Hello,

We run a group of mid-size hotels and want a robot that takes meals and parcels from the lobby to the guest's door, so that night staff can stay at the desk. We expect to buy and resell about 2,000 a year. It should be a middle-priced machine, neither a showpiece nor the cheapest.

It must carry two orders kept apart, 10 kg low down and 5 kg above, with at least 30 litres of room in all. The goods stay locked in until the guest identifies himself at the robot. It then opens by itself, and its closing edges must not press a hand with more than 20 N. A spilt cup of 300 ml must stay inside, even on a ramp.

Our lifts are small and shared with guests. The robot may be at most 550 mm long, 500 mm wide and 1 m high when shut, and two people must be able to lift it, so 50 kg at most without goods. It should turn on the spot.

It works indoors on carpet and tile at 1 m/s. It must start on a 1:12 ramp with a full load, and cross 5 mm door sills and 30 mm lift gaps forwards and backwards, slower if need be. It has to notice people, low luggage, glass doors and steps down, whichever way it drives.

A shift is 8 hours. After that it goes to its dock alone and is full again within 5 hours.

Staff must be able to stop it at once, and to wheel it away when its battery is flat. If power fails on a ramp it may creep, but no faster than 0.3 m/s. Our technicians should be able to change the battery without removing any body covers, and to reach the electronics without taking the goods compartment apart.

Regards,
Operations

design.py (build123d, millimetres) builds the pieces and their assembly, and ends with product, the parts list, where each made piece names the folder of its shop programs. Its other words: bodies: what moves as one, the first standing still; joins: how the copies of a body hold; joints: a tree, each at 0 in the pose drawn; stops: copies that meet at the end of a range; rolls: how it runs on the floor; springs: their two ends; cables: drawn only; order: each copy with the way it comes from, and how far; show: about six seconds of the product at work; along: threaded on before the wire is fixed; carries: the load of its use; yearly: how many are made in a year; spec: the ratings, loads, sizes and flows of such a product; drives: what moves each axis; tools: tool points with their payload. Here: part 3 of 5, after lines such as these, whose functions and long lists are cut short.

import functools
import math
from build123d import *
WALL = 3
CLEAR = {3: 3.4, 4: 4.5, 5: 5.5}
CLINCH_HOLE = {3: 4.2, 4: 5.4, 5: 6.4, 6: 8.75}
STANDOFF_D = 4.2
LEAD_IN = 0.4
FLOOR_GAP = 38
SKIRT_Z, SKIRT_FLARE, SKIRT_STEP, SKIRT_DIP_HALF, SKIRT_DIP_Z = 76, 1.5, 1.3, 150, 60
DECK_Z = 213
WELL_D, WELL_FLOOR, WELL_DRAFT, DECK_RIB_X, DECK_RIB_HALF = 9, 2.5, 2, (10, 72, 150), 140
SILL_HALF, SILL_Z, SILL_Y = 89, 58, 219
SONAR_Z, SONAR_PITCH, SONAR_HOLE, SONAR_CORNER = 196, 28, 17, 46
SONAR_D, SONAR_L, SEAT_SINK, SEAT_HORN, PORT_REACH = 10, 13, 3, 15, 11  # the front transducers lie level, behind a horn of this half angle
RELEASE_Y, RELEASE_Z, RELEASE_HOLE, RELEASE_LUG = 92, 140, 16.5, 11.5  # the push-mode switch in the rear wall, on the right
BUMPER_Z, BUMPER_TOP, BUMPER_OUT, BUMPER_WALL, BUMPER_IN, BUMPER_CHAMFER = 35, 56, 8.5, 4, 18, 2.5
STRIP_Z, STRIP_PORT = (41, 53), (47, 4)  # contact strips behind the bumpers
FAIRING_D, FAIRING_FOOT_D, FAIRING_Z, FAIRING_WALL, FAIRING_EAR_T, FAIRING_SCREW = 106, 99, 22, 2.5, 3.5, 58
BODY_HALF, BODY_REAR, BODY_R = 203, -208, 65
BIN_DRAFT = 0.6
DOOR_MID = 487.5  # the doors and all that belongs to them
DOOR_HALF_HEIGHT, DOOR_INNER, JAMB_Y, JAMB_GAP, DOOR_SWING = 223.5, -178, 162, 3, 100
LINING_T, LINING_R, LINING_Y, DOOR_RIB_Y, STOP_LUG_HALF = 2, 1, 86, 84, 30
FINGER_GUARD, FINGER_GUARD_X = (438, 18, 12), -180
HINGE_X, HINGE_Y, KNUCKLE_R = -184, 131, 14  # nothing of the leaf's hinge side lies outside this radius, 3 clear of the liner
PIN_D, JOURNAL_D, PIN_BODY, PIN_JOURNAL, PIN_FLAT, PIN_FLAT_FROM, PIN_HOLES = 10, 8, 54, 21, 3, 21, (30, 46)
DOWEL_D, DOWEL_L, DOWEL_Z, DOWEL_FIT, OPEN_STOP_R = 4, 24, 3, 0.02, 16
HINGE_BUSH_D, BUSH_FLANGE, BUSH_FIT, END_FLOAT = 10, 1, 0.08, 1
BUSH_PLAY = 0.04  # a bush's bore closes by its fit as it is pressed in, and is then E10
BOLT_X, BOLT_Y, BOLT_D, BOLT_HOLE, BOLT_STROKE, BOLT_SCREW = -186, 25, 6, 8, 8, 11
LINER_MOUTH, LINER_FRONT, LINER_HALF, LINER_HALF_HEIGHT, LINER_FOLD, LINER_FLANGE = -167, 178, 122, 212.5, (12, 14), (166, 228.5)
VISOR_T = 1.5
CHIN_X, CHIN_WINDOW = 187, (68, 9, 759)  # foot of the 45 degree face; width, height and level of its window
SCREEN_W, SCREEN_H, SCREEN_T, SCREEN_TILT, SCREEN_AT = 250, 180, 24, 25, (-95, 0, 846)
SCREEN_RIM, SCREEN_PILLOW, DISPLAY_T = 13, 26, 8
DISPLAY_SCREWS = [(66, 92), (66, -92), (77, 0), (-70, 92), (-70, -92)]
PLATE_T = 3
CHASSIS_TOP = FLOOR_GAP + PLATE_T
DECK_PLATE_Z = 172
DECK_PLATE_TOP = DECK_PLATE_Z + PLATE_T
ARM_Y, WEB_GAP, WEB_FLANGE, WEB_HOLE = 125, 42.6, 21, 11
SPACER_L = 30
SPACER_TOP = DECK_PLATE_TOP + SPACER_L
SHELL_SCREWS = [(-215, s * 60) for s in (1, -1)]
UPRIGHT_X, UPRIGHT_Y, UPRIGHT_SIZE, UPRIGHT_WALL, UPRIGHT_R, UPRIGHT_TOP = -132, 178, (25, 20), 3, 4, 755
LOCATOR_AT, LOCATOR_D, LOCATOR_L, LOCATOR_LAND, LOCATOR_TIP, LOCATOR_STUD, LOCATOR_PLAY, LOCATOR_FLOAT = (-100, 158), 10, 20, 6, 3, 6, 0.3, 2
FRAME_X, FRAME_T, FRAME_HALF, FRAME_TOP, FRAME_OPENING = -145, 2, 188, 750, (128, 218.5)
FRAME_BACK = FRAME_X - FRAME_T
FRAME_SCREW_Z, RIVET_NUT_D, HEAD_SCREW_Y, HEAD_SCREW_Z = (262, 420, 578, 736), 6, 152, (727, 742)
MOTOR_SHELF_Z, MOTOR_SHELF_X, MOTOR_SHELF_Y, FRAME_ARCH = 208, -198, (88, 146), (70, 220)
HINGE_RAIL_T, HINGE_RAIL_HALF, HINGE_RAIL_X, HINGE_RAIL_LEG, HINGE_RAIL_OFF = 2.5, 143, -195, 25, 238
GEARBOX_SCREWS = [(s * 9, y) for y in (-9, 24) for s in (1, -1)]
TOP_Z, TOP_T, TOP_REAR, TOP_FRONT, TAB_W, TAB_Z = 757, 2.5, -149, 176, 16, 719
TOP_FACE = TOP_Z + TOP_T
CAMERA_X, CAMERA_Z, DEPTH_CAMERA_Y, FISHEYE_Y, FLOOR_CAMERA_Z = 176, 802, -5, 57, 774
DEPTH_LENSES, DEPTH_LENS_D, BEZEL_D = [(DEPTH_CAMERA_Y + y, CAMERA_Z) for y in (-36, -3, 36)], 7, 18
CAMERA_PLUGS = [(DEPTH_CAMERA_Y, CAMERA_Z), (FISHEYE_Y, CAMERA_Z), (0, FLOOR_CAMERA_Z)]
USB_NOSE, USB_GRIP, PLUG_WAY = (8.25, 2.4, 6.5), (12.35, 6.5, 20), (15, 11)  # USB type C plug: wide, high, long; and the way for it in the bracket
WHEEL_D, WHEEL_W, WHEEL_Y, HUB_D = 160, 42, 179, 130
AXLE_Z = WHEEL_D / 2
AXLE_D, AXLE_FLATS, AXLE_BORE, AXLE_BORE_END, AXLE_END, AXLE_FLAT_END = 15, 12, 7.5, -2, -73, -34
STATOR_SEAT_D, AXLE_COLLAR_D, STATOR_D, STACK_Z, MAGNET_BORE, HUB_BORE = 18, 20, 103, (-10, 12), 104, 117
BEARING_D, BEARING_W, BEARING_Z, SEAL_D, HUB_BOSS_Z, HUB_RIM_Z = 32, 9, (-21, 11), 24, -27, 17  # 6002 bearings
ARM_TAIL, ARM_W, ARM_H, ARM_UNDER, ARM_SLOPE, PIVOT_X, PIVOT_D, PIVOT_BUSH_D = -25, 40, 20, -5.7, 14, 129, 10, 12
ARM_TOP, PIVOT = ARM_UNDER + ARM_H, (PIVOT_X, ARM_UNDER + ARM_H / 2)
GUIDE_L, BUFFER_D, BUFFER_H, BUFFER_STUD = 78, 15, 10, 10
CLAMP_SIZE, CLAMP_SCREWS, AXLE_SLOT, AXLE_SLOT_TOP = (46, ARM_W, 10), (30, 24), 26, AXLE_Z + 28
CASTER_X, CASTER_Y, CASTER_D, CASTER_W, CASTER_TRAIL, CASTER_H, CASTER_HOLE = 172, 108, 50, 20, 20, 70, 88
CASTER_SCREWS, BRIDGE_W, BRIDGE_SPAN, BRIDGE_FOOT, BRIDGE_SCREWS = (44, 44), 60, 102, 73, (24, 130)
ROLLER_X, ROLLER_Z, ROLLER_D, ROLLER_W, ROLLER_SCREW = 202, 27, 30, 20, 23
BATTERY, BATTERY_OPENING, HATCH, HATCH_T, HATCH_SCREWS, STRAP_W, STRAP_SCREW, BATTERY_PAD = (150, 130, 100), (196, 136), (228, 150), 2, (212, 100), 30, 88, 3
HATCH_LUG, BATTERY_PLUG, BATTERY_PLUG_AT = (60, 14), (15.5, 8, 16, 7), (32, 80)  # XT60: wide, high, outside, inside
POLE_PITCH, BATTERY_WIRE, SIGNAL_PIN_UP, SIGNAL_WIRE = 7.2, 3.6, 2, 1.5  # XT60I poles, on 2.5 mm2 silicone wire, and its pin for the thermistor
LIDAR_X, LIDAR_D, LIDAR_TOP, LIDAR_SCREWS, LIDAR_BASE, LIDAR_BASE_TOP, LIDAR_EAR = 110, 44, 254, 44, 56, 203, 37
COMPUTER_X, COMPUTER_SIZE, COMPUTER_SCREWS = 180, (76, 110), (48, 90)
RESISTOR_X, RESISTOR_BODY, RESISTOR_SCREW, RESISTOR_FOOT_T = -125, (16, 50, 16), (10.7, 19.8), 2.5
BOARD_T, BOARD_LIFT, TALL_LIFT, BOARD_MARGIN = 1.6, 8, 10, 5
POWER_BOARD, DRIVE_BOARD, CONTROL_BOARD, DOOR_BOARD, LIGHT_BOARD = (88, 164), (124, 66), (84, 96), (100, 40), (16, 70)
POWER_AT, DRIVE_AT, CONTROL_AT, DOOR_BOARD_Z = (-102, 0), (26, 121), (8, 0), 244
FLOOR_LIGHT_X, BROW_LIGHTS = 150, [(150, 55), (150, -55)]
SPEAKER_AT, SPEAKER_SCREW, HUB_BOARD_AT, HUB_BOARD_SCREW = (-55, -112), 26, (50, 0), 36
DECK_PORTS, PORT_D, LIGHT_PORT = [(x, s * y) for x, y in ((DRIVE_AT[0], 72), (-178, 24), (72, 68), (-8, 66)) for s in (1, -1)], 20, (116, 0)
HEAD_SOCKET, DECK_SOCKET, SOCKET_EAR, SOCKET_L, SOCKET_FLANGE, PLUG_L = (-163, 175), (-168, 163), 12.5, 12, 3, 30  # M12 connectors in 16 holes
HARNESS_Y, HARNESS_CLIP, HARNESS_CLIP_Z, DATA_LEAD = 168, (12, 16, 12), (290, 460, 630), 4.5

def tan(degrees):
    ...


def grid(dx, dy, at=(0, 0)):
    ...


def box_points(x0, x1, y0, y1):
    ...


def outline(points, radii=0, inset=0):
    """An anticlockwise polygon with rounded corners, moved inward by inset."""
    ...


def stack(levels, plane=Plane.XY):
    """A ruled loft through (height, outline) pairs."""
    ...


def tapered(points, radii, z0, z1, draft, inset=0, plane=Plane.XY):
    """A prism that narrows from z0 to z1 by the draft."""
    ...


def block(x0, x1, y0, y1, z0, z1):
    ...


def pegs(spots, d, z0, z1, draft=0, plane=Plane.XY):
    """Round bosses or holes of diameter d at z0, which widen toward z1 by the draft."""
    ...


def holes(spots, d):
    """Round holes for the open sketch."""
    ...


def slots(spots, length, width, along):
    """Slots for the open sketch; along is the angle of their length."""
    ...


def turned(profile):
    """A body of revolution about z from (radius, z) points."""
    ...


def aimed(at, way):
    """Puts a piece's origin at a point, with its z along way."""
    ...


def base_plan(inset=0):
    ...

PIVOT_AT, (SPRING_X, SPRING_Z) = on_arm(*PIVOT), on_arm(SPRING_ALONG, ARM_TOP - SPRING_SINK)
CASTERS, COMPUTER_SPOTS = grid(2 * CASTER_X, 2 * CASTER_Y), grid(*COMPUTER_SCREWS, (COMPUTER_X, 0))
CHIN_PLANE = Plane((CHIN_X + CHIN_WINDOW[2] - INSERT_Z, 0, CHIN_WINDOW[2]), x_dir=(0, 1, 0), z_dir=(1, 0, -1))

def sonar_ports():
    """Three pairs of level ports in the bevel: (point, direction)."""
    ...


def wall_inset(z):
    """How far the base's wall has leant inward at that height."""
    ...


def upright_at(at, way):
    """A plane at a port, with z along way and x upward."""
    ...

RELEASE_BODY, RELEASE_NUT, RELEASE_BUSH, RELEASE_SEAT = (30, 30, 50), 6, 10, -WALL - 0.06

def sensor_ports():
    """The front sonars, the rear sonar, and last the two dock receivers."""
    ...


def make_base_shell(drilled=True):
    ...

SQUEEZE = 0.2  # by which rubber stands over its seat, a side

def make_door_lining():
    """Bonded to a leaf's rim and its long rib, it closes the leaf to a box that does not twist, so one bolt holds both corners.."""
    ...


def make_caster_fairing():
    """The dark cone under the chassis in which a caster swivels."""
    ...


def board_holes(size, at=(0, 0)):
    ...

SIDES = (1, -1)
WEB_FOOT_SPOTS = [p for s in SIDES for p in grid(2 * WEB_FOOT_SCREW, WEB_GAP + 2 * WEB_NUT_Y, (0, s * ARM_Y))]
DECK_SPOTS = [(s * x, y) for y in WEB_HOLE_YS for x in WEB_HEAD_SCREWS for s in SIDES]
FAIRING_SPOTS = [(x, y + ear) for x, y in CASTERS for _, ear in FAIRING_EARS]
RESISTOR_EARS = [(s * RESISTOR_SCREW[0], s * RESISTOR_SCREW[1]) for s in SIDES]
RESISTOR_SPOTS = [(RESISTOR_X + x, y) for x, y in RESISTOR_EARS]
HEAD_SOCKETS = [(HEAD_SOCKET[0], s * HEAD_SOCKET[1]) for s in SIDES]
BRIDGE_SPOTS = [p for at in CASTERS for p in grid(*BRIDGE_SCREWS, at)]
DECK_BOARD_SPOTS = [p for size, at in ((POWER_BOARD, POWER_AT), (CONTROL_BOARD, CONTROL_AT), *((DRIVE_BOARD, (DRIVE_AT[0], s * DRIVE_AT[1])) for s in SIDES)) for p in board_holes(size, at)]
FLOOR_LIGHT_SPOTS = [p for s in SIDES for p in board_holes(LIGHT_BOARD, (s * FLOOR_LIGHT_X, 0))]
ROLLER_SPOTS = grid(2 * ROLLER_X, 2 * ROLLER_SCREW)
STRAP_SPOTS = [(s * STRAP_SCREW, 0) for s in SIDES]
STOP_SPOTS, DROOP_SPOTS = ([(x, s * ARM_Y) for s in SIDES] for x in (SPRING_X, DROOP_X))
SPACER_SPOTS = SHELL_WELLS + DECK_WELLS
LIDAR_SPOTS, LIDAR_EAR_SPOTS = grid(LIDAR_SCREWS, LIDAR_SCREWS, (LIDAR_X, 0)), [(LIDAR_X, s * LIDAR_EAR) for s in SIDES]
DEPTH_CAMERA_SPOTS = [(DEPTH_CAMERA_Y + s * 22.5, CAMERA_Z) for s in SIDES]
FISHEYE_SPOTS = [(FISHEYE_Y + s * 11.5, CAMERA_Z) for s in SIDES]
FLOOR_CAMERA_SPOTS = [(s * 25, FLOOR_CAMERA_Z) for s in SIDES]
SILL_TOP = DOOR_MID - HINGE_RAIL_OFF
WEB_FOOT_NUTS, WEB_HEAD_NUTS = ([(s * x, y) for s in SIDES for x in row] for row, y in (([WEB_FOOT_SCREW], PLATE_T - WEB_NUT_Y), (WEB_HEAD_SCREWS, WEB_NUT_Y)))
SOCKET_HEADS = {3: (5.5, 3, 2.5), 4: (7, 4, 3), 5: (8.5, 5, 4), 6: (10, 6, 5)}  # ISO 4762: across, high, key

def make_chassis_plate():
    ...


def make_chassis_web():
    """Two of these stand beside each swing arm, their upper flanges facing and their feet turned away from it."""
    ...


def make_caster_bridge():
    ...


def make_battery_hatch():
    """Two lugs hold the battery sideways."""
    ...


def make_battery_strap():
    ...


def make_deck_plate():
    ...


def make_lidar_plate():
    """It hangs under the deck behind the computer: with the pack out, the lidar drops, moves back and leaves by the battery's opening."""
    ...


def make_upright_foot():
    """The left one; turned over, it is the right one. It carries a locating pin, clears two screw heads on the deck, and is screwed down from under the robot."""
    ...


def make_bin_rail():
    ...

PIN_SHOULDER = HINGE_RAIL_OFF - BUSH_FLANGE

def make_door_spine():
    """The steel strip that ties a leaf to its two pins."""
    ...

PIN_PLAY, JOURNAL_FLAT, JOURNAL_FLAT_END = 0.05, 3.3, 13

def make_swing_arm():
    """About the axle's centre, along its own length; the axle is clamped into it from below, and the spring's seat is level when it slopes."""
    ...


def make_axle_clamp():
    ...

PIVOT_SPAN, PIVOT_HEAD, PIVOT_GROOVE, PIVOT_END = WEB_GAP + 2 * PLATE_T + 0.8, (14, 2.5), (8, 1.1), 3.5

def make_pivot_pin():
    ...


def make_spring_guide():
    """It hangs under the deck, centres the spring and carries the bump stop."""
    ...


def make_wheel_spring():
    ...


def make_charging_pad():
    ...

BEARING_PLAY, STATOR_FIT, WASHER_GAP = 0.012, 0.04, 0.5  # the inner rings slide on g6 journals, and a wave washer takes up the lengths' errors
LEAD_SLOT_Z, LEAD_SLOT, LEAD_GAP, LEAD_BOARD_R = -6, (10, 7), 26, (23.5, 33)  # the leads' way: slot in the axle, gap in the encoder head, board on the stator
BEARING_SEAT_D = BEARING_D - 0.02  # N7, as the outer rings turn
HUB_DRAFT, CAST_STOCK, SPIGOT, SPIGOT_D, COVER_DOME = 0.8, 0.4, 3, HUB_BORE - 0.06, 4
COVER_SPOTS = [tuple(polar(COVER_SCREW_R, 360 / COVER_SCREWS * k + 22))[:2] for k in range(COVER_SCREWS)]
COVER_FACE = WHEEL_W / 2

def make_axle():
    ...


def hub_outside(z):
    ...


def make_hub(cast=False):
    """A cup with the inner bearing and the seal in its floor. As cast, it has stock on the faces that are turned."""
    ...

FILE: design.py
@functools.cache
def make_hub_cover(cast=False):
    stock, mouth, floor, nose, spigot = CAST_STOCK * cast, BEARING_Z[1], BEARING_Z[1] + BEARING_W, HUB_RIM_Z - SPIGOT, SPIGOT_D / 2
    outside = [(0, COVER_FACE + COVER_DOME), (19, COVER_FACE + COVER_DOME), (26, COVER_FACE), (HUB_D / 2 - 0.2, COVER_FACE), (HUB_D / 2, HUB_RIM_Z - stock), (spigot + 1.5 * stock, HUB_RIM_Z - stock)]
    spigot_end = [(spigot + stock, nose)] if cast else [(spigot, nose + LEAD_IN), (spigot - LEAD_IN, nose)]
    web = [(55.3, nose), (54.8, HUB_RIM_Z + 0.8), (21, HUB_RIM_Z + 0.8), (20.4, mouth)]
    bearing_seat = [(BEARING_SEAT_D / 2 - stock, mouth)] if cast else [(BEARING_SEAT_D / 2 + LEAD_IN, mouth), (BEARING_SEAT_D / 2, mouth + LEAD_IN)]
    shoulder = [(BEARING_SEAT_D / 2 - 2 * stock, floor - stock), (13, floor - stock), (12.5, floor + 1.5), (0, floor + 1.5)]
    with BuildPart() as cover:
        add(turned(outside + spigot_end + web + bearing_seat + shoulder))
        if not cast:
            add(pegs(COVER_SPOTS, CLEAR[3], HUB_RIM_Z, COVER_FACE), mode=Mode.SUBTRACT)
    return cover.part


@functools.cache
def make_tyre():
    half = WHEEL_W / 2
    with BuildPart() as tyre:
        with BuildSketch(Plane.XZ):
            add(outline([(hub_outside(-half) + 0.05, -half), (WHEEL_D / 2, -half), (WHEEL_D / 2, half), (hub_outside(half) + 0.05, half)], [0, 8, 8, 0]))
        revolve(axis=Axis.Z)
    return tyre.part


# ================================================================ bought parts, to their catalogue sizes
BUTTON_HEADS = {3: (5.7, 1.65, 2), 4: (7.6, 2.2, 2.5), 5: (9.5, 2.75, 3)}  # ISO 7380
SCREW_FLANGES = {4: (9.4, 0.8), 5: (11.8, 1)}  # ISO 7380-2


def shank(d, length):
    return [(0, -length), (0.38 * d, -length), (d / 2, 0.12 * d - length), (d / 2, 0)]


@functools.cache
def make_socket_screw(d=5, length=10):
    head, high, key = SOCKET_HEADS[d]
    with BuildPart() as screw:
        add(turned(shank(d, length) + [(head / 2, 0), (head / 2, 0.9 * high), (0.45 * head, high), (0, high)]))
        with BuildSketch(Plane.XY.offset(high)):
            RegularPolygon(key / 2, 6, major_radius=False)
        extrude(amount=-0.55 * high, mode=Mode.SUBTRACT)
    return screw.part


@functools.cache
def make_button_screw(d=4, length=8):
    head, high, key = BUTTON_HEADS[d]
    with BuildPart() as screw:
        add(turned(shank(d, length) + [(head / 2, 0), (head / 2, 0.15 * high), (0.45 * head, 0.4 * high), (0.65 * key, high), (0, high)]))
        with BuildSketch(Plane.XY.offset(high)):
            RegularPolygon(key / 2, 6, major_radius=False)
        extrude(amount=-0.6 * high, mode=Mode.SUBTRACT)
    return screw.part


@functools.cache
def make_flanged_screw(d=5, length=12):
    wide, thick = SCREW_FLANGES[d]
    with BuildPart() as screw:
        add(make_button_screw(d, length))
        add(turned(box_points(0, wide / 2, 0, thick)))
    return screw.part


@functools.cache
def make_tapping_screw(length=9.5):
    with BuildPart() as screw:
        add(turned([(0, -length), (0.35, -length), (1.75, 2.8 - length), (1.75, 0), (3.3, 0), (3.3, 1.7), (2.25, 2.9), (0, 2.9)]))
        with BuildSketch(Plane.XY.offset(2.9)):
            Rectangle(3.6, 0.8)
            Rectangle(0.8, 3.6)
        extrude(amount=-1.5, mode=Mode.SUBTRACT)
    return screw.part


def make_set_screw():
    with BuildPart() as screw:
        add(turned(shank(4, 6) + [(0, 0)]))
        with BuildSketch():
            RegularPolygon(1, 6, major_radius=False)
        extrude(amount=-2, mode=Mode.SUBTRACT)
    return screw.part


NUTS = {4: (7, 3.2, 5), 5: (8, 4.7, 6.2)}  # ISO 4032 and 10511: across the flats, high, high with the nylon ring


@functools.cache
def make_nut(d=5, locking=False):
    flats, high, with_ring = NUTS[d]
    with BuildPart() as nut:
        with BuildSketch():
            RegularPolygon(flats / 2, 6, major_radius=False)
            Circle(d / 2, mode=Mode.SUBTRACT)
        extrude(amount=high)
        if locking:
            add(turned([(d / 2, high), (0.47 * flats, high), (0.4 * flats, with_ring), (d / 2, with_ring)]))
    return nut.part


RIVET_NUT_HEAD = UPRIGHT_X - UPRIGHT_SIZE[0] / 2 - FRAME_X


def make_rivet_nut():
    """As set, with its bulge behind the tube's wall."""
    r, back = RIVET_NUT_D / 2, -UPRIGHT_WALL
    with BuildPart() as nut:
        add(turned([(2, -8), (r, -8), (r, back - 1), (r + 1, back - 1), (r + 1, back), (r, back), (r, 0), (r + 0.6, 0), (r + 0.6, RIVET_NUT_HEAD), (2.3, RIVET_NUT_HEAD), (2.3, -3), (2, -3)]))
    return nut.part


def make_spacer():
    with BuildPart() as spacer:
        with BuildSketch():
            RegularPolygon(3.5, 6, major_radius=False)
        extrude(amount=SPACER_L)
        add(pegs([(0, 0)], 4, 0, 9) + pegs([(0, 0)], 4, SPACER_L, SPACER_L - 9), mode=Mode.SUBTRACT)
    return spacer.part


TERMINAL_T, TERMINAL_L = 0.8, 18


def make_ring_terminal():
    with BuildPart() as terminal:
        with BuildSketch():
            Circle(5)
            Rectangle(TERMINAL_L - 4, 3.6, align=(Align.MIN, Align.CENTER))
            Circle(2.65, mode=Mode.SUBTRACT)
        extrude(amount=TERMINAL_T)
        add(pegs([(0, TERMINAL_T / 2)], 4.5, TERMINAL_L - 8, TERMINAL_L, 0, Plane.YZ))
    return terminal.part

@functools.cache
def ring(bore, outside, z0, z1):
    with BuildPart() as part:
        add(turned(box_points(bore / 2, outside / 2, z0, z1)))
    return part.part


@functools.cache
def flanged(bore, outside, length, flange_d, flange_t):
    """A flange above z = 0 on a sleeve below it: bushes and clinch nuts."""
    with BuildPart() as part:
        add(turned([(bore / 2, -length), (outside / 2, -length), (outside / 2, 0), (flange_d / 2, 0), (flange_d / 2, flange_t), (bore / 2, flange_t)]))
    return part.part


def make_bearing_ring(seat_d, play):
    race, (low, high) = 10.2 + play / 2, (BEARING_W / 2 + s * (2 - play / 2) for s in (-1, 1))
    with BuildPart() as part:
        add(turned([(seat_d / 2, 0), (race, 0), (race, low), (race - 1, low), (race - 1, high), (race, high), (race, BEARING_W), (seat_d / 2, BEARING_W)]))
    return part.part


def make_e_clip():
    with BuildPart() as clip:
        with BuildSketch():
            Circle(8)
            Circle(PIVOT_GROOVE[0] / 2, mode=Mode.SUBTRACT)
            Polygon((0, -3.2), (3, -3.2), (9, -4), (9, 4), (3, 3.2), (0, 3.2), align=None, mode=Mode.SUBTRACT)
        extrude(amount=1)
    return clip.part


@functools.cache
def make_rubber_foot(d=10, high=5):
    with BuildPart() as foot:
        add(turned([(0, -high), (0.42 * d, -high), (d / 2, 0), (0, 0)]))
    return foot.part


def make_grommet(hole=PORT_D, t=PLATE_T):
    bore, groove, lip = hole / 2 - 2, hole / 2 + SQUEEZE, hole / 2 + min(1.5, hole / 10)
    with BuildPart() as grommet:
        add(turned([(bore, -1.5), (lip, -1.5), (lip, 0), (groove, 0), (groove, t), (lip, t), (lip, t + 1.5), (bore, t + 1.5)]))
    return grommet.part


def make_well_plug():
    """Flush with the deck, z = 0; it is drawn with the well's taper, as it sits."""
    deep = DECK_Z - SPACER_TOP - WELL_FLOOR
    r, high = WELL_D / 2 + deep * tan(WELL_DRAFT) + SQUEEZE, deep - BUTTON_HEADS[4][1]
    with BuildPart() as plug:
        add(turned([(0, -high), (r - 0.6, -high), (r - (high - 0.6) * tan(WELL_DRAFT), 0.6 - high), (r, 0), (0, 0)]))
    return plug.part


def make_foot_locator():
    """Its M5 stud is screwed into the foot, whose underside is z = 0, by a key in the stud's end."""
    with BuildPart() as pin:
        add(turned([(0, -LOCATOR_L), (LOCATOR_TIP / 2, -LOCATOR_L), (LOCATOR_D / 2, -LOCATOR_LAND), (LOCATOR_D / 2, 0), (2.5, 0), (2.5, LOCATOR_STUD), (0, LOCATOR_STUD)]))
        with BuildSketch(Plane.XY.offset(LOCATOR_STUD)):
            RegularPolygon(1.25, 6, major_radius=False)
        extrude(amount=-3, mode=Mode.SUBTRACT)
    return pin.part


def make_buffer():
    """The rubber stands on z = 0, and the stud points down."""
    with BuildPart() as buffer:
        add(turned(shank(4, BUFFER_STUD) + [(BUFFER_D / 2, 0), (BUFFER_D / 2, BUFFER_H - 1), (BUFFER_D / 2 - 1, BUFFER_H), (0, BUFFER_H)]))
    return buffer.part


@functools.cache
def make_stator():
    """24 wound teeth on a web; the Hall sensors lie in the slots' mouths. They and the windings end on a small board, to which the leads are soldered."""
    shoulder = BEARING_Z[1] - WASHER_GAP
    with BuildPart() as stator:
        with BuildSketch(Plane.XY.offset(STACK_Z[0])):
            Circle(STATOR_D / 2)
            Circle(28, mode=Mode.SUBTRACT)
            with PolarLocations(STATOR_D / 2, 24):
                Rectangle(8, 2.5, mode=Mode.SUBTRACT)
        extrude(amount=STACK_Z[1] - STACK_Z[0])
        with BuildSketch(Plane.XY.offset(STACK_Z[0] - 4)):
            with PolarLocations(40, 24, start_angle=7.5):
                RectangleRounded(13, 7.6, 2.5)
        extrude(amount=STACK_Z[1] - STACK_Z[0] + 7.5)
        add(turned([(STATOR_SEAT_D / 2, 0), (29, 0), (29, 4), (13, 4), (13, shoulder), (STATOR_SEAT_D / 2, shoulder)]))
        add(block(1 - LEAD_GAP / 2, LEAD_GAP / 2 - 1, -LEAD_BOARD_R[1], -LEAD_BOARD_R[0], STACK_Z[0] - BOARD_T, STACK_Z[0]))
    return stator.part


@functools.cache
def make_magnet_ring():
    """20 magnets in a steel yoke."""
    with BuildPart() as rotor:
        with BuildSketch(Plane.XY.offset(STACK_Z[0] - 1)):
            Circle(HUB_BORE / 2 - 0.04)
            Circle(MAGNET_BORE / 2, mode=Mode.SUBTRACT)
            with PolarLocations(MAGNET_BORE / 2, 20):
                Rectangle(6, 1.5, mode=Mode.SUBTRACT)
        extrude(amount=STACK_Z[1] - STACK_Z[0] + 2)
    return rotor.part


def make_encoder_head():
    """An open ring: the motor's leads pass through its gap."""
    with BuildPart() as head:
        add(turned([(15, -8.5), (26, -8.5), (26, 0), (23, 0), (23, -6.9), (15, -6.9)]))
        add(block(-LEAD_GAP / 2, LEAD_GAP / 2, -30, 0, -10, 1), mode=Mode.SUBTRACT)
    return head.part


@functools.cache
def make_lead_bush():
    """It lines the axle's slot, so that the leads bend over no steel edge."""
    wall, root, lip = 0.5, 2.5, AXLE_COLLAR_D / 2
    with BuildPart() as bush:
        for start, end, grow, mode in ((root, lip, SQUEEZE / 2, Mode.ADD), (lip, lip + 1, wall, Mode.ADD), (root, lip + 1, -wall, Mode.SUBTRACT)):
            with BuildSketch(Plane.XZ.offset(start)):
                with Locations((0, LEAD_SLOT_Z)):
                    SlotOverall(*(size + 2 * grow for size in LEAD_SLOT), rotation=90)
            extrude(amount=end - start, mode=mode)
    return bush.part


def make_wave_washer():
    """Three waves, which press on the bearing's inner ring; in straight facets."""
    strip, steps = 0.35, 24
    rise = WASHER_GAP + SQUEEZE - strip
    section = lambda k: Rot(0, 0, 360 / steps * k) * Pos(0, 0, rise * math.sin(3 * math.pi * k / steps) ** 2) * Wire.make_polygon([(r, 0, z) for r, z in box_points(7.7, 10.2, 0, strip)])
    with BuildPart() as washer:
        add([Solid.make_loft([section(k) for k in range(first, first + steps // 2 + 1)], ruled=True) for first in (0, steps // 2)])
    return washer.part


def make_caster_plate():
    """The usual plate of 60 x 60, slotted for hole pitches from 38 to 48."""
    with BuildPart() as plate:
        with BuildSketch(Plane.XY.offset(CASTER_H)):
            RectangleRounded(60, 60, 6)
            with PolarLocations(math.hypot(43, 43) / 2, 4, start_angle=45):
                SlotCenterToCenter(math.hypot(5, 5), 6.3, mode=Mode.SUBTRACT)
        extrude(amount=-2.5)
        add(turned([(0, CASTER_H - 14.6), (7, CASTER_H - 14.6), (7, CASTER_H - 12.6), (4, CASTER_H - 12.6), (4, CASTER_H - 7), (20, CASTER_H - 7), (22, CASTER_H - 2.5), (0, CASTER_H - 2.5)]))
    return plate.part


def make_caster_fork():
    """The wheel lies at +x of the swivel."""
    crown, inside = CASTER_H - 12.5, CASTER_W / 2 + 1
    with BuildPart() as fork:
        add(turned([(4.05, crown), (19, crown), (21, CASTER_H - 7.05), (4.05, CASTER_H - 7.05)]))
        for y in (inside + 2.5, -inside):
            with BuildSketch(Plane.XZ.offset(y)):
                add(outline([(CASTER_TRAIL - 6, CASTER_D / 2 - 7), (CASTER_TRAIL + 8, CASTER_D / 2 - 7), (CASTER_TRAIL + 6, 42), (13, crown + 1), (-13, crown + 1)], [6, 6, 12, 0, 0]))
            extrude(amount=-2.5)
        add(pegs([(CASTER_TRAIL, CASTER_D / 2)], 6, -inside - 4, inside + 4, 0, Plane.XZ))
    return fork.part


@functools.cache
def make_small_wheel(d=CASTER_D, width=CASTER_W):
    with BuildPart() as wheel:
        with BuildSketch(Plane.XZ):
            add(outline([(3.05, -width / 2 - 0.9), (6, -width / 2 - 0.9), (6.5, -width / 2), (d / 2, -width / 2), (d / 2, width / 2), (6.5, width / 2), (6, width / 2 + 0.9), (3.05, width / 2 + 0.9)], [0, 0, 0, 4, 4, 0, 0, 0]))
        revolve(axis=Axis.Z)
    return wheel.part


def make_roller_fork():
    inside, top = ROLLER_W / 2 + 1, ROLLER_Z + ROLLER_D / 2 + 2
    with BuildPart() as fork:
        add(block(-9, 9, -inside - 2, inside + 2, top, top + 2))
        for s in SIDES:
            add([block(-9, 9, s * inside, s * (inside + 2), ROLLER_Z - 6, top), block(-9, 9, s * inside, s * (ROLLER_SCREW + 7), CHASSIS_TOP, CHASSIS_TOP + 2)])
        add(pegs([(0, ROLLER_Z)], 6, -inside, inside, 0, Plane.XZ))
        add(pegs([(0, s * ROLLER_SCREW) for s in SIDES], CLEAR[4], CHASSIS_TOP, top), mode=Mode.SUBTRACT)
    return fork.part


POLES = [(BATTERY_PLUG_AT[0] + s * POLE_PITCH / 2, BATTERY_PLUG_AT[1]) for s in SIDES]
SIGNAL_PIN = (BATTERY_PLUG_AT[0], BATTERY_PLUG_AT[1] + SIGNAL_PIN_UP)


def make_battery_plug():
    wide, high, outside, inside = BATTERY_PLUG
    with BuildPart() as plug:
        with BuildSketch(Plane.YZ.offset(inside - BATTERY[0] / 2)):
            with Locations(BATTERY_PLUG_AT):
                RectangleRounded(wide, high, 1.5)
            add(holes(POLES, BATTERY_WIRE + 0.6) + holes([SIGNAL_PIN], SIGNAL_WIRE + 0.6), mode=Mode.SUBTRACT)
        extrude(amount=-inside - outside)
    return plug.part


def make_battery():
    wide, high, _, inside = BATTERY_PLUG
    with BuildPart() as battery:
        Box(*BATTERY, align=(Align.CENTER, Align.CENTER, Align.MIN))
        fillet(battery.edges(), 5)
        with BuildSketch(Plane.YZ.offset(-BATTERY[0] / 2)):
            with Locations(BATTERY_PLUG_AT):
                RectangleRounded(wide - SQUEEZE / 2, high - SQUEEZE / 2, 1.5)
        extrude(amount=inside, mode=Mode.SUBTRACT)
    return battery.part


def make_battery_pad():
    with BuildPart() as pad:
        Box(BATTERY[0] - 30, STRAP_W - 4, BATTERY_PAD + 1, align=(Align.CENTER, Align.CENTER, Align.MAX))
    return pad.part


COMPUTER_Z, FIN_H, FAN_T, FAN_SCREWS, GUARD_T = (-36, -6), 12, 10, grid(50, 50), 1.5
FAN_Z = DECK_PLATE_Z + COMPUTER_Z[0] - FIN_H


def make_computer():
    """It hangs on four feet, fins down."""
    with BuildPart() as computer:
        with BuildSketch(Plane.XY.offset(COMPUTER_Z[0])):
            RectangleRounded(*COMPUTER_SIZE, 6)
        extrude(amount=COMPUTER_Z[1] - COMPUTER_Z[0])
        with BuildSketch(Plane.XY.offset(COMPUTER_Z[0])):
            with GridLocations(1, 8, 1, 11):
                Rectangle(COMPUTER_SIZE[0] - 6, 2)
        extrude(amount=-FIN_H)
        add(pegs(grid(*COMPUTER_SCREWS), 9, COMPUTER_Z[1], 0) + pegs(FAN_SCREWS, 7, COMPUTER_Z[0], COMPUTER_Z[0] - FIN_H))
        add(pegs(grid(*COMPUTER_SCREWS), 4, 0, -9) + pegs(FAN_SCREWS, 3, COMPUTER_Z[0] - FIN_H, COMPUTER_Z[0] - 4), mode=Mode.SUBTRACT)
    return computer.part


def make_fan():
    with BuildPart() as fan:
        with BuildSketch():
            RectangleRounded(60, 60, 4)
            Circle(28, mode=Mode.SUBTRACT)
            Circle(12)
            with PolarLocations(20, 7):
                Rectangle(19, 5, rotation=20)
            add(holes(FAN_SCREWS, CLEAR[3]), mode=Mode.SUBTRACT)
        extrude(amount=-FAN_T)
    return fan.part


def make_fan_guard():
    with BuildPart() as guard:
        with BuildSketch():
            RectangleRounded(60, 60, 4)
            for radius in range(28, 4, -6):
                Circle(radius, mode=Mode.SUBTRACT)
                Circle(radius - 4.5)
            with PolarLocations(0, 2, 45, 180):
                Rectangle(60, 2)
            add(holes(FAN_SCREWS, CLEAR[3]), mode=Mode.SUBTRACT)
        extrude(amount=-GUARD_T)
    return guard.part


def make_brake_resistor():
    """The usual aluminium-housed 50 W size; it hangs under the deck plate, which cools it."""
    wide, long, high = RESISTOR_BODY
    with BuildPart() as resistor:
        add(block(-wide / 2, wide / 2, -long / 2, long / 2, -high, 0))
        add([block(0, x + math.copysign(4, x), y - 5, y + 5, -RESISTOR_FOOT_T, 0) for x, y in RESISTOR_EARS])
        add(pegs([(0, -high / 2)], 3, -long / 2 - 10, long / 2 + 10, 0, Plane.XZ))
        add(pegs(RESISTOR_EARS, CLEAR[3], 0, -RESISTOR_FOOT_T) + pegs(RESISTOR_EARS, 6.4, -RESISTOR_FOOT_T, -high), mode=Mode.SUBTRACT)
    return resistor.part


def make_lidar():
    base, high = LIDAR_BASE_TOP - DECK_PLATE_Z, LIDAR_TOP - DECK_PLATE_Z
    with BuildPart() as lidar:
        with BuildSketch():
            RectangleRounded(LIDAR_BASE, LIDAR_BASE, 6)
        extrude(amount=base)
        add(turned([(0, base), (LIDAR_D / 2, base), (LIDAR_D / 2, high - 2), (LIDAR_D / 2 - 2, high), (0, high)]))
        add(pegs(grid(LIDAR_SCREWS, LIDAR_SCREWS), 3, 0, 8), mode=Mode.SUBTRACT)
    return lidar.part


def make_sonar_sleeve():
    """A barb springs out behind the shell's wall."""
    bore, outside, barb = SONAR_D / 2 - SQUEEZE, SONAR_HOLE / 2 + SQUEEZE, -WALL - 0.6
    with BuildPart() as sleeve:
        add(turned([(bore, -SONAR_L), (outside - 0.5, -SONAR_L), (outside + 0.7, barb), (outside, barb), (outside, 0), (9.5, 0), (9.2, 0.8), (7.5, 0.8), (bore, -1.5)]))
    return sleeve.part


def make_sonar():
    with BuildPart() as sonar:
        add(turned([(0, -SONAR_L), (SONAR_D / 2, -SONAR_L), (SONAR_D / 2, -1.5), (SONAR_D / 2 - 0.5, -1), (0, -1)]))
    return sonar.part


def make_contact_strip():
    with BuildPart() as strip:
        add(stack([(z, base_plan(BUMPER_WALL + 0.6 - BUMPER_OUT)) for z in STRIP_Z]))
        add(stack([(z, base_plan(wall_inset(z) - SKIRT_STEP - 0.03)) for z in (STRIP_Z[0] - 1, STRIP_Z[1] + 1)]), mode=Mode.SUBTRACT)
        add(block(-300, SILL_HALF + 4, -300, 300, 0, 100), mode=Mode.SUBTRACT)
    return strip.part


GEARBOX_H, GEARMOTOR_L, OUTPUT_TOP, CLUTCH_Z, CLUTCH_D = 22, 72, 12, (4, 34), 23
MOTOR_DROP = 12.5


def make_door_gearmotor():
    """The usual 46 x 32 worm gearbox with M3 on 33 x 18; the output stands on z, and the motor lies along -y."""
    with BuildPart() as motor:
        with BuildSketch():
            add(outline(box_points(-16, 16, -31, 15), 2))
        extrude(amount=-GEARBOX_H)
        add(pegs([(0, -MOTOR_DROP)], 24.4, 31, GEARMOTOR_L, 0, Plane.XZ))
        add(pegs([(x, -y) for x, y in GEARBOX_SCREWS], 3, 0, -7) + pegs([(0, 0)], 6.06, 0, -12), mode=Mode.SUBTRACT)
    return motor.part


def make_door_output():
    with BuildPart() as shaft:
        add(pegs([(0, 0)], 6, -11.95, OUTPUT_TOP))
        add(block(2.5, 4, -4, 4, CLUTCH_Z[0], OUTPUT_TOP), mode=Mode.SUBTRACT)
    return shaft.part


SET_SCREWS = [(8, 6), (27, JOURNAL_D - PIN_PLAY)]  # level, and the shaft that each bears on


def make_slip_clutch():
    """The clutch is its lower hub; between that and the upper hub slides the disc of an Oldham coupling."""
    r, top, disc = CLUTCH_D / 2, CLUTCH_Z[1], (OUTPUT_TOP + 1, DOOR_MID - PIN_SHOULDER - PIN_JOURNAL - MOTOR_SHELF_Z - 1)
    with BuildPart() as clutch:
        add(turned([(0, CLUTCH_Z[0]), (r, CLUTCH_Z[0]), (r, disc[0]), (r - 1, disc[0]), (r - 1, disc[1]), (r, disc[1]), (r, top), (JOURNAL_D / 2 + 1, top), (JOURNAL_D / 2 - 1, top - 2), (0, top - 2)]))
        for d, flat, z0, z1 in ((6.02, 2.52, CLUTCH_Z[0], OUTPUT_TOP + 0.2), (JOURNAL_D, JOURNAL_FLAT + 0.02, disc[1] + 0.5, top)):
            with BuildSketch(Plane.XY.offset(z0)):
                Circle(d / 2)
                with Locations((flat + 2, 0)):
                    Rectangle(4, d, mode=Mode.SUBTRACT)
            extrude(amount=z1 - z0, mode=Mode.SUBTRACT)
        add(pegs([(0, z) for z, d in SET_SCREWS], 4, 0, -CLUTCH_D, 0, Plane.YZ), mode=Mode.SUBTRACT)
    return clutch.part


SOLENOID_SIZE, BOLT_TOP, BOLT_TAPER, PLUNGER_D, PLUNGER_Z = (26, 30, 40), 23, (1.5, 3), 12, (-26, -3)


def make_solenoid():
    """It hangs under the sill, z = 0."""
    with BuildPart() as solenoid:
        with BuildSketch():
            RectangleRounded(*SOLENOID_SIZE[:2], 2)
        extrude(amount=-SOLENOID_SIZE[2])
        add(pegs([(0, s * BOLT_SCREW) for s in SIDES], 3, 0, -6) + pegs([(0, 0)], BOLT_D + 0.1, 0, PLUNGER_Z[1]) + pegs([(0, 0)], PLUNGER_D + 0.1, PLUNGER_Z[1], PLUNGER_Z[0] - BOLT_STROKE), mode=Mode.SUBTRACT)
    return solenoid.part


def make_door_bolt():
    """Its tapered tip finds the leaf's hole from 2.5 off."""
    r, (low, high) = BOLT_D / 2, PLUNGER_Z
    with BuildPart() as bolt:
        add(turned([(0, low), (PLUNGER_D / 2, low), (PLUNGER_D / 2, high), (r, high), (r, BOLT_TOP - BOLT_TAPER[1]), (r - BOLT_TAPER[0], BOLT_TOP), (0, BOLT_TOP)]))
    return bolt.part


def make_stop_dowel():
    r = (DOWEL_D + DOWEL_FIT) / 2
    with BuildPart() as dowel:
        add(turned([(0, 0), (r - LEAD_IN, 0), (r, LEAD_IN), (r, DOWEL_L - LEAD_IN), (r - LEAD_IN, DOWEL_L), (0, DOWEL_L)]))
    return dowel.part


@functools.cache
def make_pod(x=24, y=10, z=6):
    """Reed switches, antennas and foam strips: a plain body on its adhesive face."""
    with BuildPart() as pod:
        with BuildSketch():
            RectangleRounded(x, y, 1.5)
        extrude(amount=z)
    return pod.part


@functools.cache
def make_panel_button(cap=18, high=2.5):
    """For a 16 mm hole; the panel's face is z = 0."""
    with BuildPart() as button:
        add(turned([(0, -30), (6.5, -30), (6.5, -14), (8, -14), (8, 0), (9.5, 0), (9.5, 1.5), (6.5, 1.5), (6.5, high / 2 + 0.8), (cap / 2, high / 2 + 0.8), (cap / 2, high - 0.3), (cap / 2 - 1.5, high), (0, high + 0.3)]))
    return button.part


def make_release_knob():
    """For a 16 mm hole, with a lug against turning; the panel's face is z = 0. Its bar stands upright for driving, and level for pushing."""
    with BuildPart() as knob:
        add(turned([(0, -RELEASE_BUSH), (8, -RELEASE_BUSH), (8, 0), (14, 0), (14, 1.5), (12.5, 2.5), (0, 2.5)]))
        add([tapered(box_points(-11, 11, -3, 3), 2, 2.5, 8, 5), *pegs([(RELEASE_LUG, 0)], 3, 0, 0.5 - WALL)])
    return knob.part


def make_release_switch():
    """A captive ring nut, on z = 0, draws it onto the knob's bush."""
    with BuildPart() as switch:
        with BuildSketch(Plane.XY.offset(-RELEASE_NUT)):
            RectangleRounded(*RELEASE_BODY[:2], 3)
        extrude(amount=RELEASE_NUT - RELEASE_BODY[2])
        add(pegs([(0, 0)], 22, 0, -RELEASE_NUT))
        add(pegs([(0, 0)], 16, 0, -RELEASE_BUSH), mode=Mode.SUBTRACT)
    return switch.part


def make_panel_nut():
    with BuildPart() as nut:
        with BuildSketch():
            RegularPolygon(9.5, 6, major_radius=False)
            Circle(8, mode=Mode.SUBTRACT)
        extrude(amount=3)
    return nut.part


PLUG_NOSE = 8


def make_panel_socket():
    """For a 16 mm hole; the panel's face is z = 0."""
    floor = SOCKET_FLANGE - PLUG_NOSE - 1
    with BuildPart() as socket:
        add(turned([(0, -SOCKET_L), (8, -SOCKET_L), (8, 0), (9.5, 0), (9.5, SOCKET_FLANGE), (6, SOCKET_FLANGE), (6, floor), (0, floor)]))
    return socket.part


def make_harness_plug():
    with BuildPart() as plug:
        add(turned([(0, -PLUG_NOSE), (6, -PLUG_NOSE), (6, 0), (7.5, 0), (7.5, 9), (6, 10), (6, PLUG_L - 8), (4, PLUG_L), (0, PLUG_L)]))
    return plug.part


def make_harness_clip():
    """Its adhesive face is x = 0, and the leads run along z."""
    deep, wide, long = HARNESS_CLIP
    with BuildPart() as clip:
        with BuildSketch():
            with Locations((-deep / 2, 0)):
                RectangleRounded(deep, wide, 2)
                RectangleRounded(deep - 4, wide - 4, 2, mode=Mode.SUBTRACT)
            with Locations((-deep, 0)):
                Rectangle(6, 2, mode=Mode.SUBTRACT)
        extrude(amount=long / 2, both=True)
    return clip.part


def make_display():
    with BuildPart() as display:
        with BuildSketch():
            RectangleRounded(SCREEN_H - 2 * WALL - 1, SCREEN_W - 2 * WALL - 1, 6.8)
        extrude(amount=-2)
        with BuildSketch(Plane.XY.offset(-2)):
            RectangleRounded(SCREEN_H - 14, SCREEN_W - 20, 3)
        extrude(amount=2 - DISPLAY_T)
        add(block(-5, 50, -45, 45, -DISPLAY_T, -DISPLAY_T - 6))  # the screening can over its processor
        add(pegs(DISPLAY_SCREWS, 3, -DISPLAY_T, -2.5), mode=Mode.SUBTRACT)
    return display.part


def usb_socket(at):
    wide, high, long = USB_NOSE
    return Solid.extrude(Plane.YZ.offset(CAMERA_X) * slots([at], wide - SQUEEZE / 4, high - SQUEEZE / 4, 0)[0], (long + 0.2, 0, 0))


def make_camera_plug():
    """Its nose points along x, from the face that meets the camera."""
    with BuildPart() as plug:
        for (wide, high, long), way in ((USB_NOSE, 1), (USB_GRIP, -1)):
            with BuildSketch(Plane.YZ):
                SlotOverall(wide, high)
            extrude(amount=way * long)
    return plug.part


def make_depth_camera():
    with BuildPart() as camera:
        with BuildSketch(Plane.YZ.offset(CAMERA_X)):
            with Locations((DEPTH_CAMERA_Y, CAMERA_Z)):
                SlotOverall(90, 22)
        extrude(amount=33)
        add(pegs(DEPTH_CAMERA_SPOTS, 3, CAMERA_X, CAMERA_X + 7, 0, Plane.YZ) + pegs(DEPTH_LENSES, DEPTH_LENS_D, CAMERA_X + 33, CAMERA_X + 32, 0, Plane.YZ), mode=Mode.SUBTRACT)
        add(usb_socket(CAMERA_PLUGS[0]), mode=Mode.SUBTRACT)
    return camera.part


def make_fisheye_camera():
    with BuildPart() as camera:
        add(block(CAMERA_X, CAMERA_X + 14, FISHEYE_Y - 14.5, FISHEYE_Y + 14.5, CAMERA_Z - 10, CAMERA_Z + 10))
        add(pegs([(FISHEYE_Y, CAMERA_Z)], 19, CAMERA_X + 14, CAMERA_X + 32, 0, Plane.YZ) + pegs([(FISHEYE_Y, CAMERA_Z)], 12, CAMERA_X + 32, CAMERA_X + 34, 0, Plane.YZ))
        add([*pegs(FISHEYE_SPOTS, 3, CAMERA_X, CAMERA_X + 7, 0, Plane.YZ), usb_socket(CAMERA_PLUGS[1])], mode=Mode.SUBTRACT)
    return camera.part


def make_floor_camera():
    low, high = (CHIN_PLANE.from_local_coords((0, v, -WALL - VISOR_T - 0.6)) for v in (-8, 10))
    with BuildPart() as camera:
        with BuildSketch(Plane.XZ):
            add(outline([(CAMERA_X, FLOOR_CAMERA_Z - 8), (low.X, low.Z), (high.X, high.Z), (high.X - 4, FLOOR_CAMERA_Z + 8), (CAMERA_X, FLOOR_CAMERA_Z + 8)]))
        extrude(amount=CHIN_WINDOW[0] / 2, both=True)
        add([*pegs(FLOOR_CAMERA_SPOTS, 3, CAMERA_X, CAMERA_X + 7, 0, Plane.YZ), usb_socket(CAMERA_PLUGS[2])], mode=Mode.SUBTRACT)
    return camera.part


def make_speaker():
    with BuildPart() as speaker:
        with BuildSketch():
            Circle(20)
            SlotOverall(2 * SPEAKER_SCREW + 10, 10)
        extrude(amount=6)
        add(turned([(0, 6), (19, 6), (11, 11), (11, 17), (0, 17)]))
        add([turned([(0, 0), (17, 0), (6, 5), (0, 4)]), *pegs([(s * SPEAKER_SCREW, 0) for s in SIDES], 3, 0, 6)], mode=Mode.SUBTRACT)
    return speaker.part


HEAD_HUB = (56, 86, 14)


def make_head_hub():
    with BuildPart() as hub:
        with BuildSketch():
            RectangleRounded(*HEAD_HUB[:2], 4)
        extrude(amount=HEAD_HUB[2])
        add(pegs([(0, s * HUB_BOARD_SCREW) for s in SIDES], 3, 0, 8), mode=Mode.SUBTRACT)
    return hub.part


# ================================================================ circuit boards, without their parts
def bare_board(size):
    with BuildPart() as board:
        with BuildSketch():
            RectangleRounded(*size, 2)
            add(holes(board_holes(size), 3.2), mode=Mode.SUBTRACT)
        extrude(amount=BOARD_T)
    return board.part


def make_power_board():
    return bare_board(POWER_BOARD)


def make_drive_board():
    return bare_board(DRIVE_BOARD)


def make_control_board():
    return bare_board(CONTROL_BOARD)


def make_door_board():
    return bare_board(DOOR_BOARD)


def make_light_board():
    return bare_board(LIGHT_BOARD)


# ================================================================ places
UP, DOWN, FRONT, REAR = (0, 0, 1), (0, 0, -1), (1, 0, 0), (-1, 0, 0)
HANDS = (("left", 1), ("right", -1))


def on(spots, height, way=1, plane=Plane.XY):
    """Places on a plane at that height, with z along the plane's normal (way 1) or against it (-1)."""
    return [aimed(plane.from_local_coords((*spot, height)), plane.z_dir * way) for spot in spots]


def sideways(spots, y, way):
    """Places on both sides, left first, with z outward (way 1) or inward (-1)."""
    return [aimed((x, s * y, z), (0, s * way, 0)) for s in SIDES for x, z in spots]


WHEELS = [Pos(0, s * WHEEL_Y, AXLE_Z) * Rot(0, ARM_SLOPE, 0) * Rot(-90 * s, 0, 0) for s in SIDES]
ARMS = [Pos(0, s * ARM_Y, AXLE_Z) * Rot(0, ARM_SLOPE, 0) for s in SIDES]
WEBS = [Pos(0, s * ARM_Y + k * (WEB_GAP / 2 + PLATE_T), 0) * Rot(0, 0, 90 + 90 * k) for s in SIDES for k in SIDES]
FORKS = [Pos(x, y) for x, y in CASTERS]
DOORS = [Pos(0, 0, DOOR_MID) * Rot(90 - 90 * s, 0, 0) for s in SIDES]
HINGE_RAILS = [DOORS[0], Pos(0, 0, END_FLOAT) * DOORS[1]]
HINGE_ENDS = [(s, k) for s in SIDES for k in (-1, 1)]
DOOR_DRIVES = [Pos(HINGE_X, s * HINGE_Y, MOTOR_SHELF_Z) for s in SIDES]
SILL_UNDER = SILL_TOP - HINGE_RAIL_T
BOARD_Z = DECK_PLATE_Z + TALL_LIFT
POWER_PLACE, CONTROL_PLACE = Pos(*POWER_AT, BOARD_Z), Pos(*CONTROL_AT, BOARD_Z)
DRIVE_PLACES = [Pos(DRIVE_AT[0], s * DRIVE_AT[1], BOARD_Z) * Rot(0, 0, 90 - 90 * s) for s in SIDES]
DOOR_BOARD_PLACE = Plane.YZ.offset(FRAME_BACK + BOARD_LIFT).location * Pos(0, DOOR_BOARD_Z)
FLOOR_LIGHT_Z, BROW_LIGHT_Z = FLOOR_GAP + TALL_LIFT + BOARD_T, TOP_FACE - BOARD_LIFT
LIGHT_PLACES = [Pos(s * FLOOR_LIGHT_X, 0, FLOOR_LIGHT_Z) * Rot(180, 0, 90 - 90 * s) for s in SIDES] + [Pos(*at, BROW_LIGHT_Z) * Rot(180, 0, 0) for at in BROW_LIGHTS]
SEAL_Z, SEAL = DOOR_HALF_HEIGHT - WALL / 2, (8, 2 * LINING_Y, 13)  # the linings press it in by 4
JAMB_FACE = JAMB_Y + 0.5 - (FINGER_GUARD_X - BODY_REAR + 2) * tan(1)
FINGER_GUARDS = [Plane((FINGER_GUARD_X, s * JAMB_FACE, DOOR_MID), x_dir=UP, z_dir=(-tan(1), -s, 0)).location for s in SIDES]
TRAYS = [Pos(LINER_MOUTH, 0, z) * Rot(0, -BIN_DRAFT, 0) * Pos(-LINER_MOUTH, 0, 0) for z in (DOOR_MID, DOOR_MID - LINER_HALF_HEIGHT)]
SOCKETS = on([DECK_SOCKET], DECK_PLATE_TOP) + on(HEAD_SOCKETS, TOP_Z, -1)
SEATS = [upright_at(*port).location for port in sonar_ports()]
SLEEVES = [aimed(*port) for port in sensor_ports()[len(SEATS):]]
PAD_STACK = [WALL + 0.02, WALL + 0.02 + NUTS[5][1], WALL + 0.02 + NUTS[5][1] + TERMINAL_T]  # nut, terminal and lock nut


def behind_pad(at, way, depth):
    """A place on a charging pad's stud, with x upward."""
    return upright_at(at - way * depth, -way).location


if __name__ == "__main__":
    cap5x10, cap5x20 = make_socket_screw(5, 10), make_socket_screw(5, 20)
    clinch4, clinch5 = flanged(4, CLINCH_HOLE[4], 0.9, 7.9, 2), flanged(5, CLINCH_HOLE[5], 0.9, 8.7, 2)
    button5x10, button3x6, button3x8 = make_button_screw(5, 10), make_button_screw(3, 6), make_button_screw(3, 8)
    button4x8, button4x10 = make_button_screw(4, 8), make_button_screw(4, 10)
    tapping, long_tapping, screen_tapping = make_tapping_screw(9.5), make_tapping_screw(13), make_tapping_screw(16)
    standoff, tall_standoff = ring(3, STANDOFF_D, 0, BOARD_LIFT), ring(3, STANDOFF_D, 0, TALL_LIFT)
    inner_ring, outer_ring = make_bearing_ring(AXLE_D, -0.05), make_bearing_ring(BEARING_D, 0.05)
    pivot_bush = flanged(PIVOT_D + BUSH_PLAY + BUSH_FIT, PIVOT_BUSH_D + BUSH_FIT, 14, 18, BUSH_FLANGE)
    hinge_bush = flanged(JOURNAL_D + BUSH_PLAY + BUSH_FIT, HINGE_BUSH_D + BUSH_FIT, 6, 15, BUSH_FLANGE)
    arm_clamp, pivot_pin, e_clip, spring, guide, buffer, grommet = make_axle_clamp(), make_pivot_pin(), make_e_clip(), make_wheel_spring(), make_spring_guide(), make_buffer(), make_grommet()
    caster_plate, caster_fork, encoder_head, sleeve, sonar, pad = make_caster_plate(), make_caster_fork(), make_encoder_head(), make_sonar_sleeve(), make_sonar(), make_charging_pad()
    strip, foot, rail, spine, gearmotor, output, clutch = make_contact_strip(), make_upright_foot(), make_bin_rail(), make_door_spine(), make_door_gearmotor(), make_door_output(), make_slip_clutch()
    wave_washer, lining, dowel, harness_clip, roller_fork, roller = make_wave_washer(), make_door_lining(), make_stop_dowel(), make_harness_clip(), make_roller_fork(), make_small_wheel(ROLLER_D, ROLLER_W)
    panel_socket, harness_plug, rivet_nut, spacer, terminal = make_panel_socket(), make_harness_plug(), make_rivet_nut(), make_spacer(), make_ring_terminal()

    set_screw, solenoid, bolt, panel_nut, drive_board, light_board = make_set_screw(), make_solenoid(), make_door_bolt(), make_panel_nut(), make_drive_board(), make_light_board()
    well_plug, locator, camera_plug = make_well_plug(), make_foot_locator(), make_camera_plug()

    assembly = Compound(children=[
        # chassis and casters
        make_chassis_plate(),  # Chassis plate-1
        *[place * clinch4 for place in on(grid(*HATCH_SCREWS), CHASSIS_TOP) + on(ROLLER_SPOTS, FLOOR_GAP, -1)],  # Chassis nut
        *[place * make_chassis_web() for place in WEBS],  # Chassis web
        *[web * place * clinch5 for web in WEBS for place in on(WEB_FOOT_NUTS, CHASSIS_TOP + PLATE_T) + on(WEB_HEAD_NUTS, DECK_PLATE_Z - PLATE_T, -1)],  # Web nut
        *[place * button5x10 for place in on(WEB_FOOT_SPOTS, FLOOR_GAP, -1)],  # Web screw
        *[place * make_caster_bridge() for place in FORKS],  # Caster bridge
        *[bridge * place * clinch5 for bridge in FORKS for place in on(grid(*CASTER_SCREWS), CASTER_H + PLATE_T) + on(grid(*BRIDGE_SCREWS), CHASSIS_TOP + PLATE_T)],  # Bridge nut
        *[place * button5x10 for place in on(BRIDGE_SPOTS, FLOOR_GAP, -1)],  # Bridge screw
        *[place * caster_plate for place in FORKS],  # Caster plate
        *[place * caster_fork for place in FORKS],  # Caster fork
        *[place * Pos(CASTER_TRAIL, 0, CASTER_D / 2) * Rot(90, 0, 0) * make_small_wheel() for place in FORKS],  # Caster wheel
        *[place * button5x10 for at in CASTERS for place in on(grid(*CASTER_SCREWS, at), CASTER_H - 2.5, -1)],  # Caster screw
        *[place * make_caster_fairing() for place in FORKS],  # Caster fairing
        *[place * button3x6 for place in on(FAIRING_SPOTS, FLOOR_GAP - FAIRING_EAR_T, -1)],  # Fairing screw
        *[Pos(s * ROLLER_X, 0, 0) * roller_fork for s in SIDES],  # Roller fork
        Pos(ROLLER_X, 0, ROLLER_Z) * Rot(90, 0, 0) * roller,  # Nose roller-1
        Pos(-ROLLER_X, 0, ROLLER_Z) * Rot(90, 0, 0) * roller,  # Tail roller-1
        *[place * button4x8 for place in on(ROLLER_SPOTS, CHASSIS_TOP + 2)],  # Roller screw
        # suspension
        *[place * make_swing_arm() for place in ARMS],  # Swing arm
        *[place * aimed((PIVOT[0], k * ARM_W / 2, PIVOT[1]), (0, k, 0)) * pivot_bush for place in ARMS for k in SIDES],  # Pivot bush
        *[place * pivot_pin for place in sideways([PIVOT_AT], ARM_Y - WEB_GAP / 2 - PLATE_T, 1)],  # Pivot pin
        *[Pos(PIVOT_AT[0], s * (ARM_Y - WEB_GAP / 2 - PLATE_T + PIVOT_SPAN + 0.05), PIVOT_AT[1]) * Rot(-90 * s, 0, 90 * s) * e_clip for s in SIDES],  # Pivot clip
        *[place * Pos(0, 0, -AXLE_FLATS / 2 - CLAMP_SIZE[2]) * arm_clamp for place in ARMS],  # Axle clamp
        *[arm * place * cap5x20 for arm in ARMS for place in on(grid(*CLAMP_SCREWS), -AXLE_FLATS / 2 - CLAMP_SIZE[2], -1)],  # Clamp screw
        *[place * spring for place in on(STOP_SPOTS, SPRING_Z)],  # Wheel spring
        *[place * guide for place in on(STOP_SPOTS, DECK_PLATE_Z)],  # Spring guide
        *[place * buffer for place in on(STOP_SPOTS, DECK_PLATE_Z - GUIDE_L, -1)],  # Bump stop
        *[place * make_button_screw(5, 12) for place in on(STOP_SPOTS, DECK_PLATE_TOP)],  # Guide screw
        *[place * buffer for place in on(DROOP_SPOTS, CHASSIS_TOP)],  # Droop buffer
        *[place * make_nut(4, locking=True) for place in on(DROOP_SPOTS, FLOOR_GAP, -1)],  # Buffer nut
        # hub motors
        *[place * make_axle() for place in WHEELS],  # Axle
        *[place * make_lead_bush() for place in WHEELS],  # Lead bush
        *[place * make_stator() for place in WHEELS],  # Stator
        *[place * encoder_head for place in WHEELS],  # Encoder head
        *[place * Pos(0, 0, BEARING_Z[1] - WASHER_GAP) * wave_washer for place in WHEELS],  # Wave washer
        *[place * Pos(0, 0, z) * inner_ring for place in WHEELS for z in BEARING_Z],  # Bearing inner ring
        *[place * Pos(0, 0, z) * outer_ring for place in WHEELS for z in BEARING_Z],  # Bearing outer ring
        *[place * make_hub() for place in WHEELS],  # Hub
        *[place * make_tyre() for place in WHEELS],  # Tyre
        *[place * make_magnet_ring() for place in WHEELS],  # Magnet ring
        *[place * Pos(0, 0, BEARING_Z[0] + BEARING_W) * ring(33.5, 41, 0, 2.5) for place in WHEELS],  # Encoder ring
        *[place * Pos(0, 0, HUB_BOSS_Z) * ring(AXLE_D + 0.03, SEAL_D + SQUEEZE, 0, 5) for place in WHEELS],  # Shaft seal
        *[place * make_hub_cover() for place in WHEELS],  # Hub cover
        *[wheel * place * make_button_screw(3, 10) for wheel in WHEELS for place in on(COVER_SPOTS, COVER_FACE)],  # Hub screw
        # deck and electrics
        make_deck_plate(),  # Deck plate-1
        *[place * cap5x10 for place in on(DECK_SPOTS, DECK_PLATE_TOP)],  # Deck screw
        *[place * clinch4 for place in on(SHELL_SCREWS, DECK_PLATE_Z, -1) + on(LIDAR_EAR_SPOTS, DECK_PLATE_TOP)],  # Deck nut
        *[place * spacer for place in on(SPACER_SPOTS, DECK_PLATE_TOP)],  # Spacer
        *[place * button4x8 for place in on(SPACER_SPOTS, DECK_PLATE_Z, -1)],  # Spacer screw
        *[place * tall_standoff for place in on(DECK_BOARD_SPOTS, DECK_PLATE_Z)],  # Deck standoff
        *[place * grommet for place in on(DECK_PORTS, DECK_PLATE_Z)],  # Grommet
        POWER_PLACE * make_power_board(),  # Power board-1
        CONTROL_PLACE * make_control_board(),  # Control board-1
        *[place * drive_board for place in DRIVE_PLACES],  # Drive board
        *[place * button3x6 for place in on(DECK_BOARD_SPOTS, BOARD_Z + BOARD_T)],  # Deck board screw
        Pos(RESISTOR_X, 0, DECK_PLATE_Z) * make_brake_resistor(),  # Brake resistor-1
        *[place * flanged(3, CLINCH_HOLE[3], 0.9, 6.3, 1.5) for place in on(RESISTOR_SPOTS, DECK_PLATE_TOP)],  # Resistor nut
        *[place * button3x8 for place in on(RESISTOR_SPOTS, DECK_PLATE_Z - RESISTOR_FOOT_T, -1)],  # Resistor screw
        make_lidar_plate(),  # Lidar plate-1
        Pos(LIDAR_X, 0, DECK_PLATE_Z) * make_lidar(),  # Lidar-1
        *[place * button3x8 for place in on(LIDAR_SPOTS, DECK_PLATE_Z - PLATE_T, -1)],  # Lidar screw
        *[place * button4x10 for place in on(LIDAR_EAR_SPOTS, DECK_PLATE_Z - PLATE_T, -1)],  # Lidar plate screw
        Pos(COMPUTER_X, 0, DECK_PLATE_Z) * make_computer(),  # Computer-1
        Pos(COMPUTER_X, 0, FAN_Z) * make_fan(),  # Computer fan-1
        Pos(COMPUTER_X, 0, FAN_Z - FAN_T) * make_fan_guard(),  # Fan guard-1
        *[Pos(COMPUTER_X, 0) * place * make_button_screw(3, 16) for place in on(FAN_SCREWS, FAN_Z - FAN_T - GUARD_T, -1)],  # Fan screw
        *[place * button4x10 for place in on(COMPUTER_SPOTS, DECK_PLATE_TOP)],  # Computer screw
        *[place * tall_standoff for place in on(FLOOR_LIGHT_SPOTS, FLOOR_GAP)],  # Floor light standoff
        *[place * light_board for place in LIGHT_PLACES],  # Light board
        *[place * button3x6 for place in on(FLOOR_LIGHT_SPOTS, FLOOR_LIGHT_Z)],  # Floor light screw
        make_battery_hatch(),  # Battery hatch-1
        Pos(0, 0, FLOOR_GAP) * make_battery(),  # Battery-1
        Pos(0, 0, FLOOR_GAP) * make_battery_plug(),  # Battery plug-1
        Pos(0, 0, FLOOR_GAP) * Rot(0, 0, 90) * make_battery_strap(),  # Battery strap-1
        *[place * clinch4 for place in on(STRAP_SPOTS, FLOOR_GAP + HATCH_T)],  # Strap nut
        Pos(0, 0, FLOOR_GAP + BATTERY[2] + BATTERY_PAD) * make_battery_pad(),  # Battery pad-1
        *[place * button4x8 for place in on(STRAP_SPOTS, FLOOR_GAP - HATCH_T, -1)],  # Strap screw
        *[place * button4x8 for place in on(grid(*HATCH_SCREWS), FLOOR_GAP - HATCH_T, -1)],  # Hatch screw
        # base covers
        make_base_shell(),  # Base shell-1
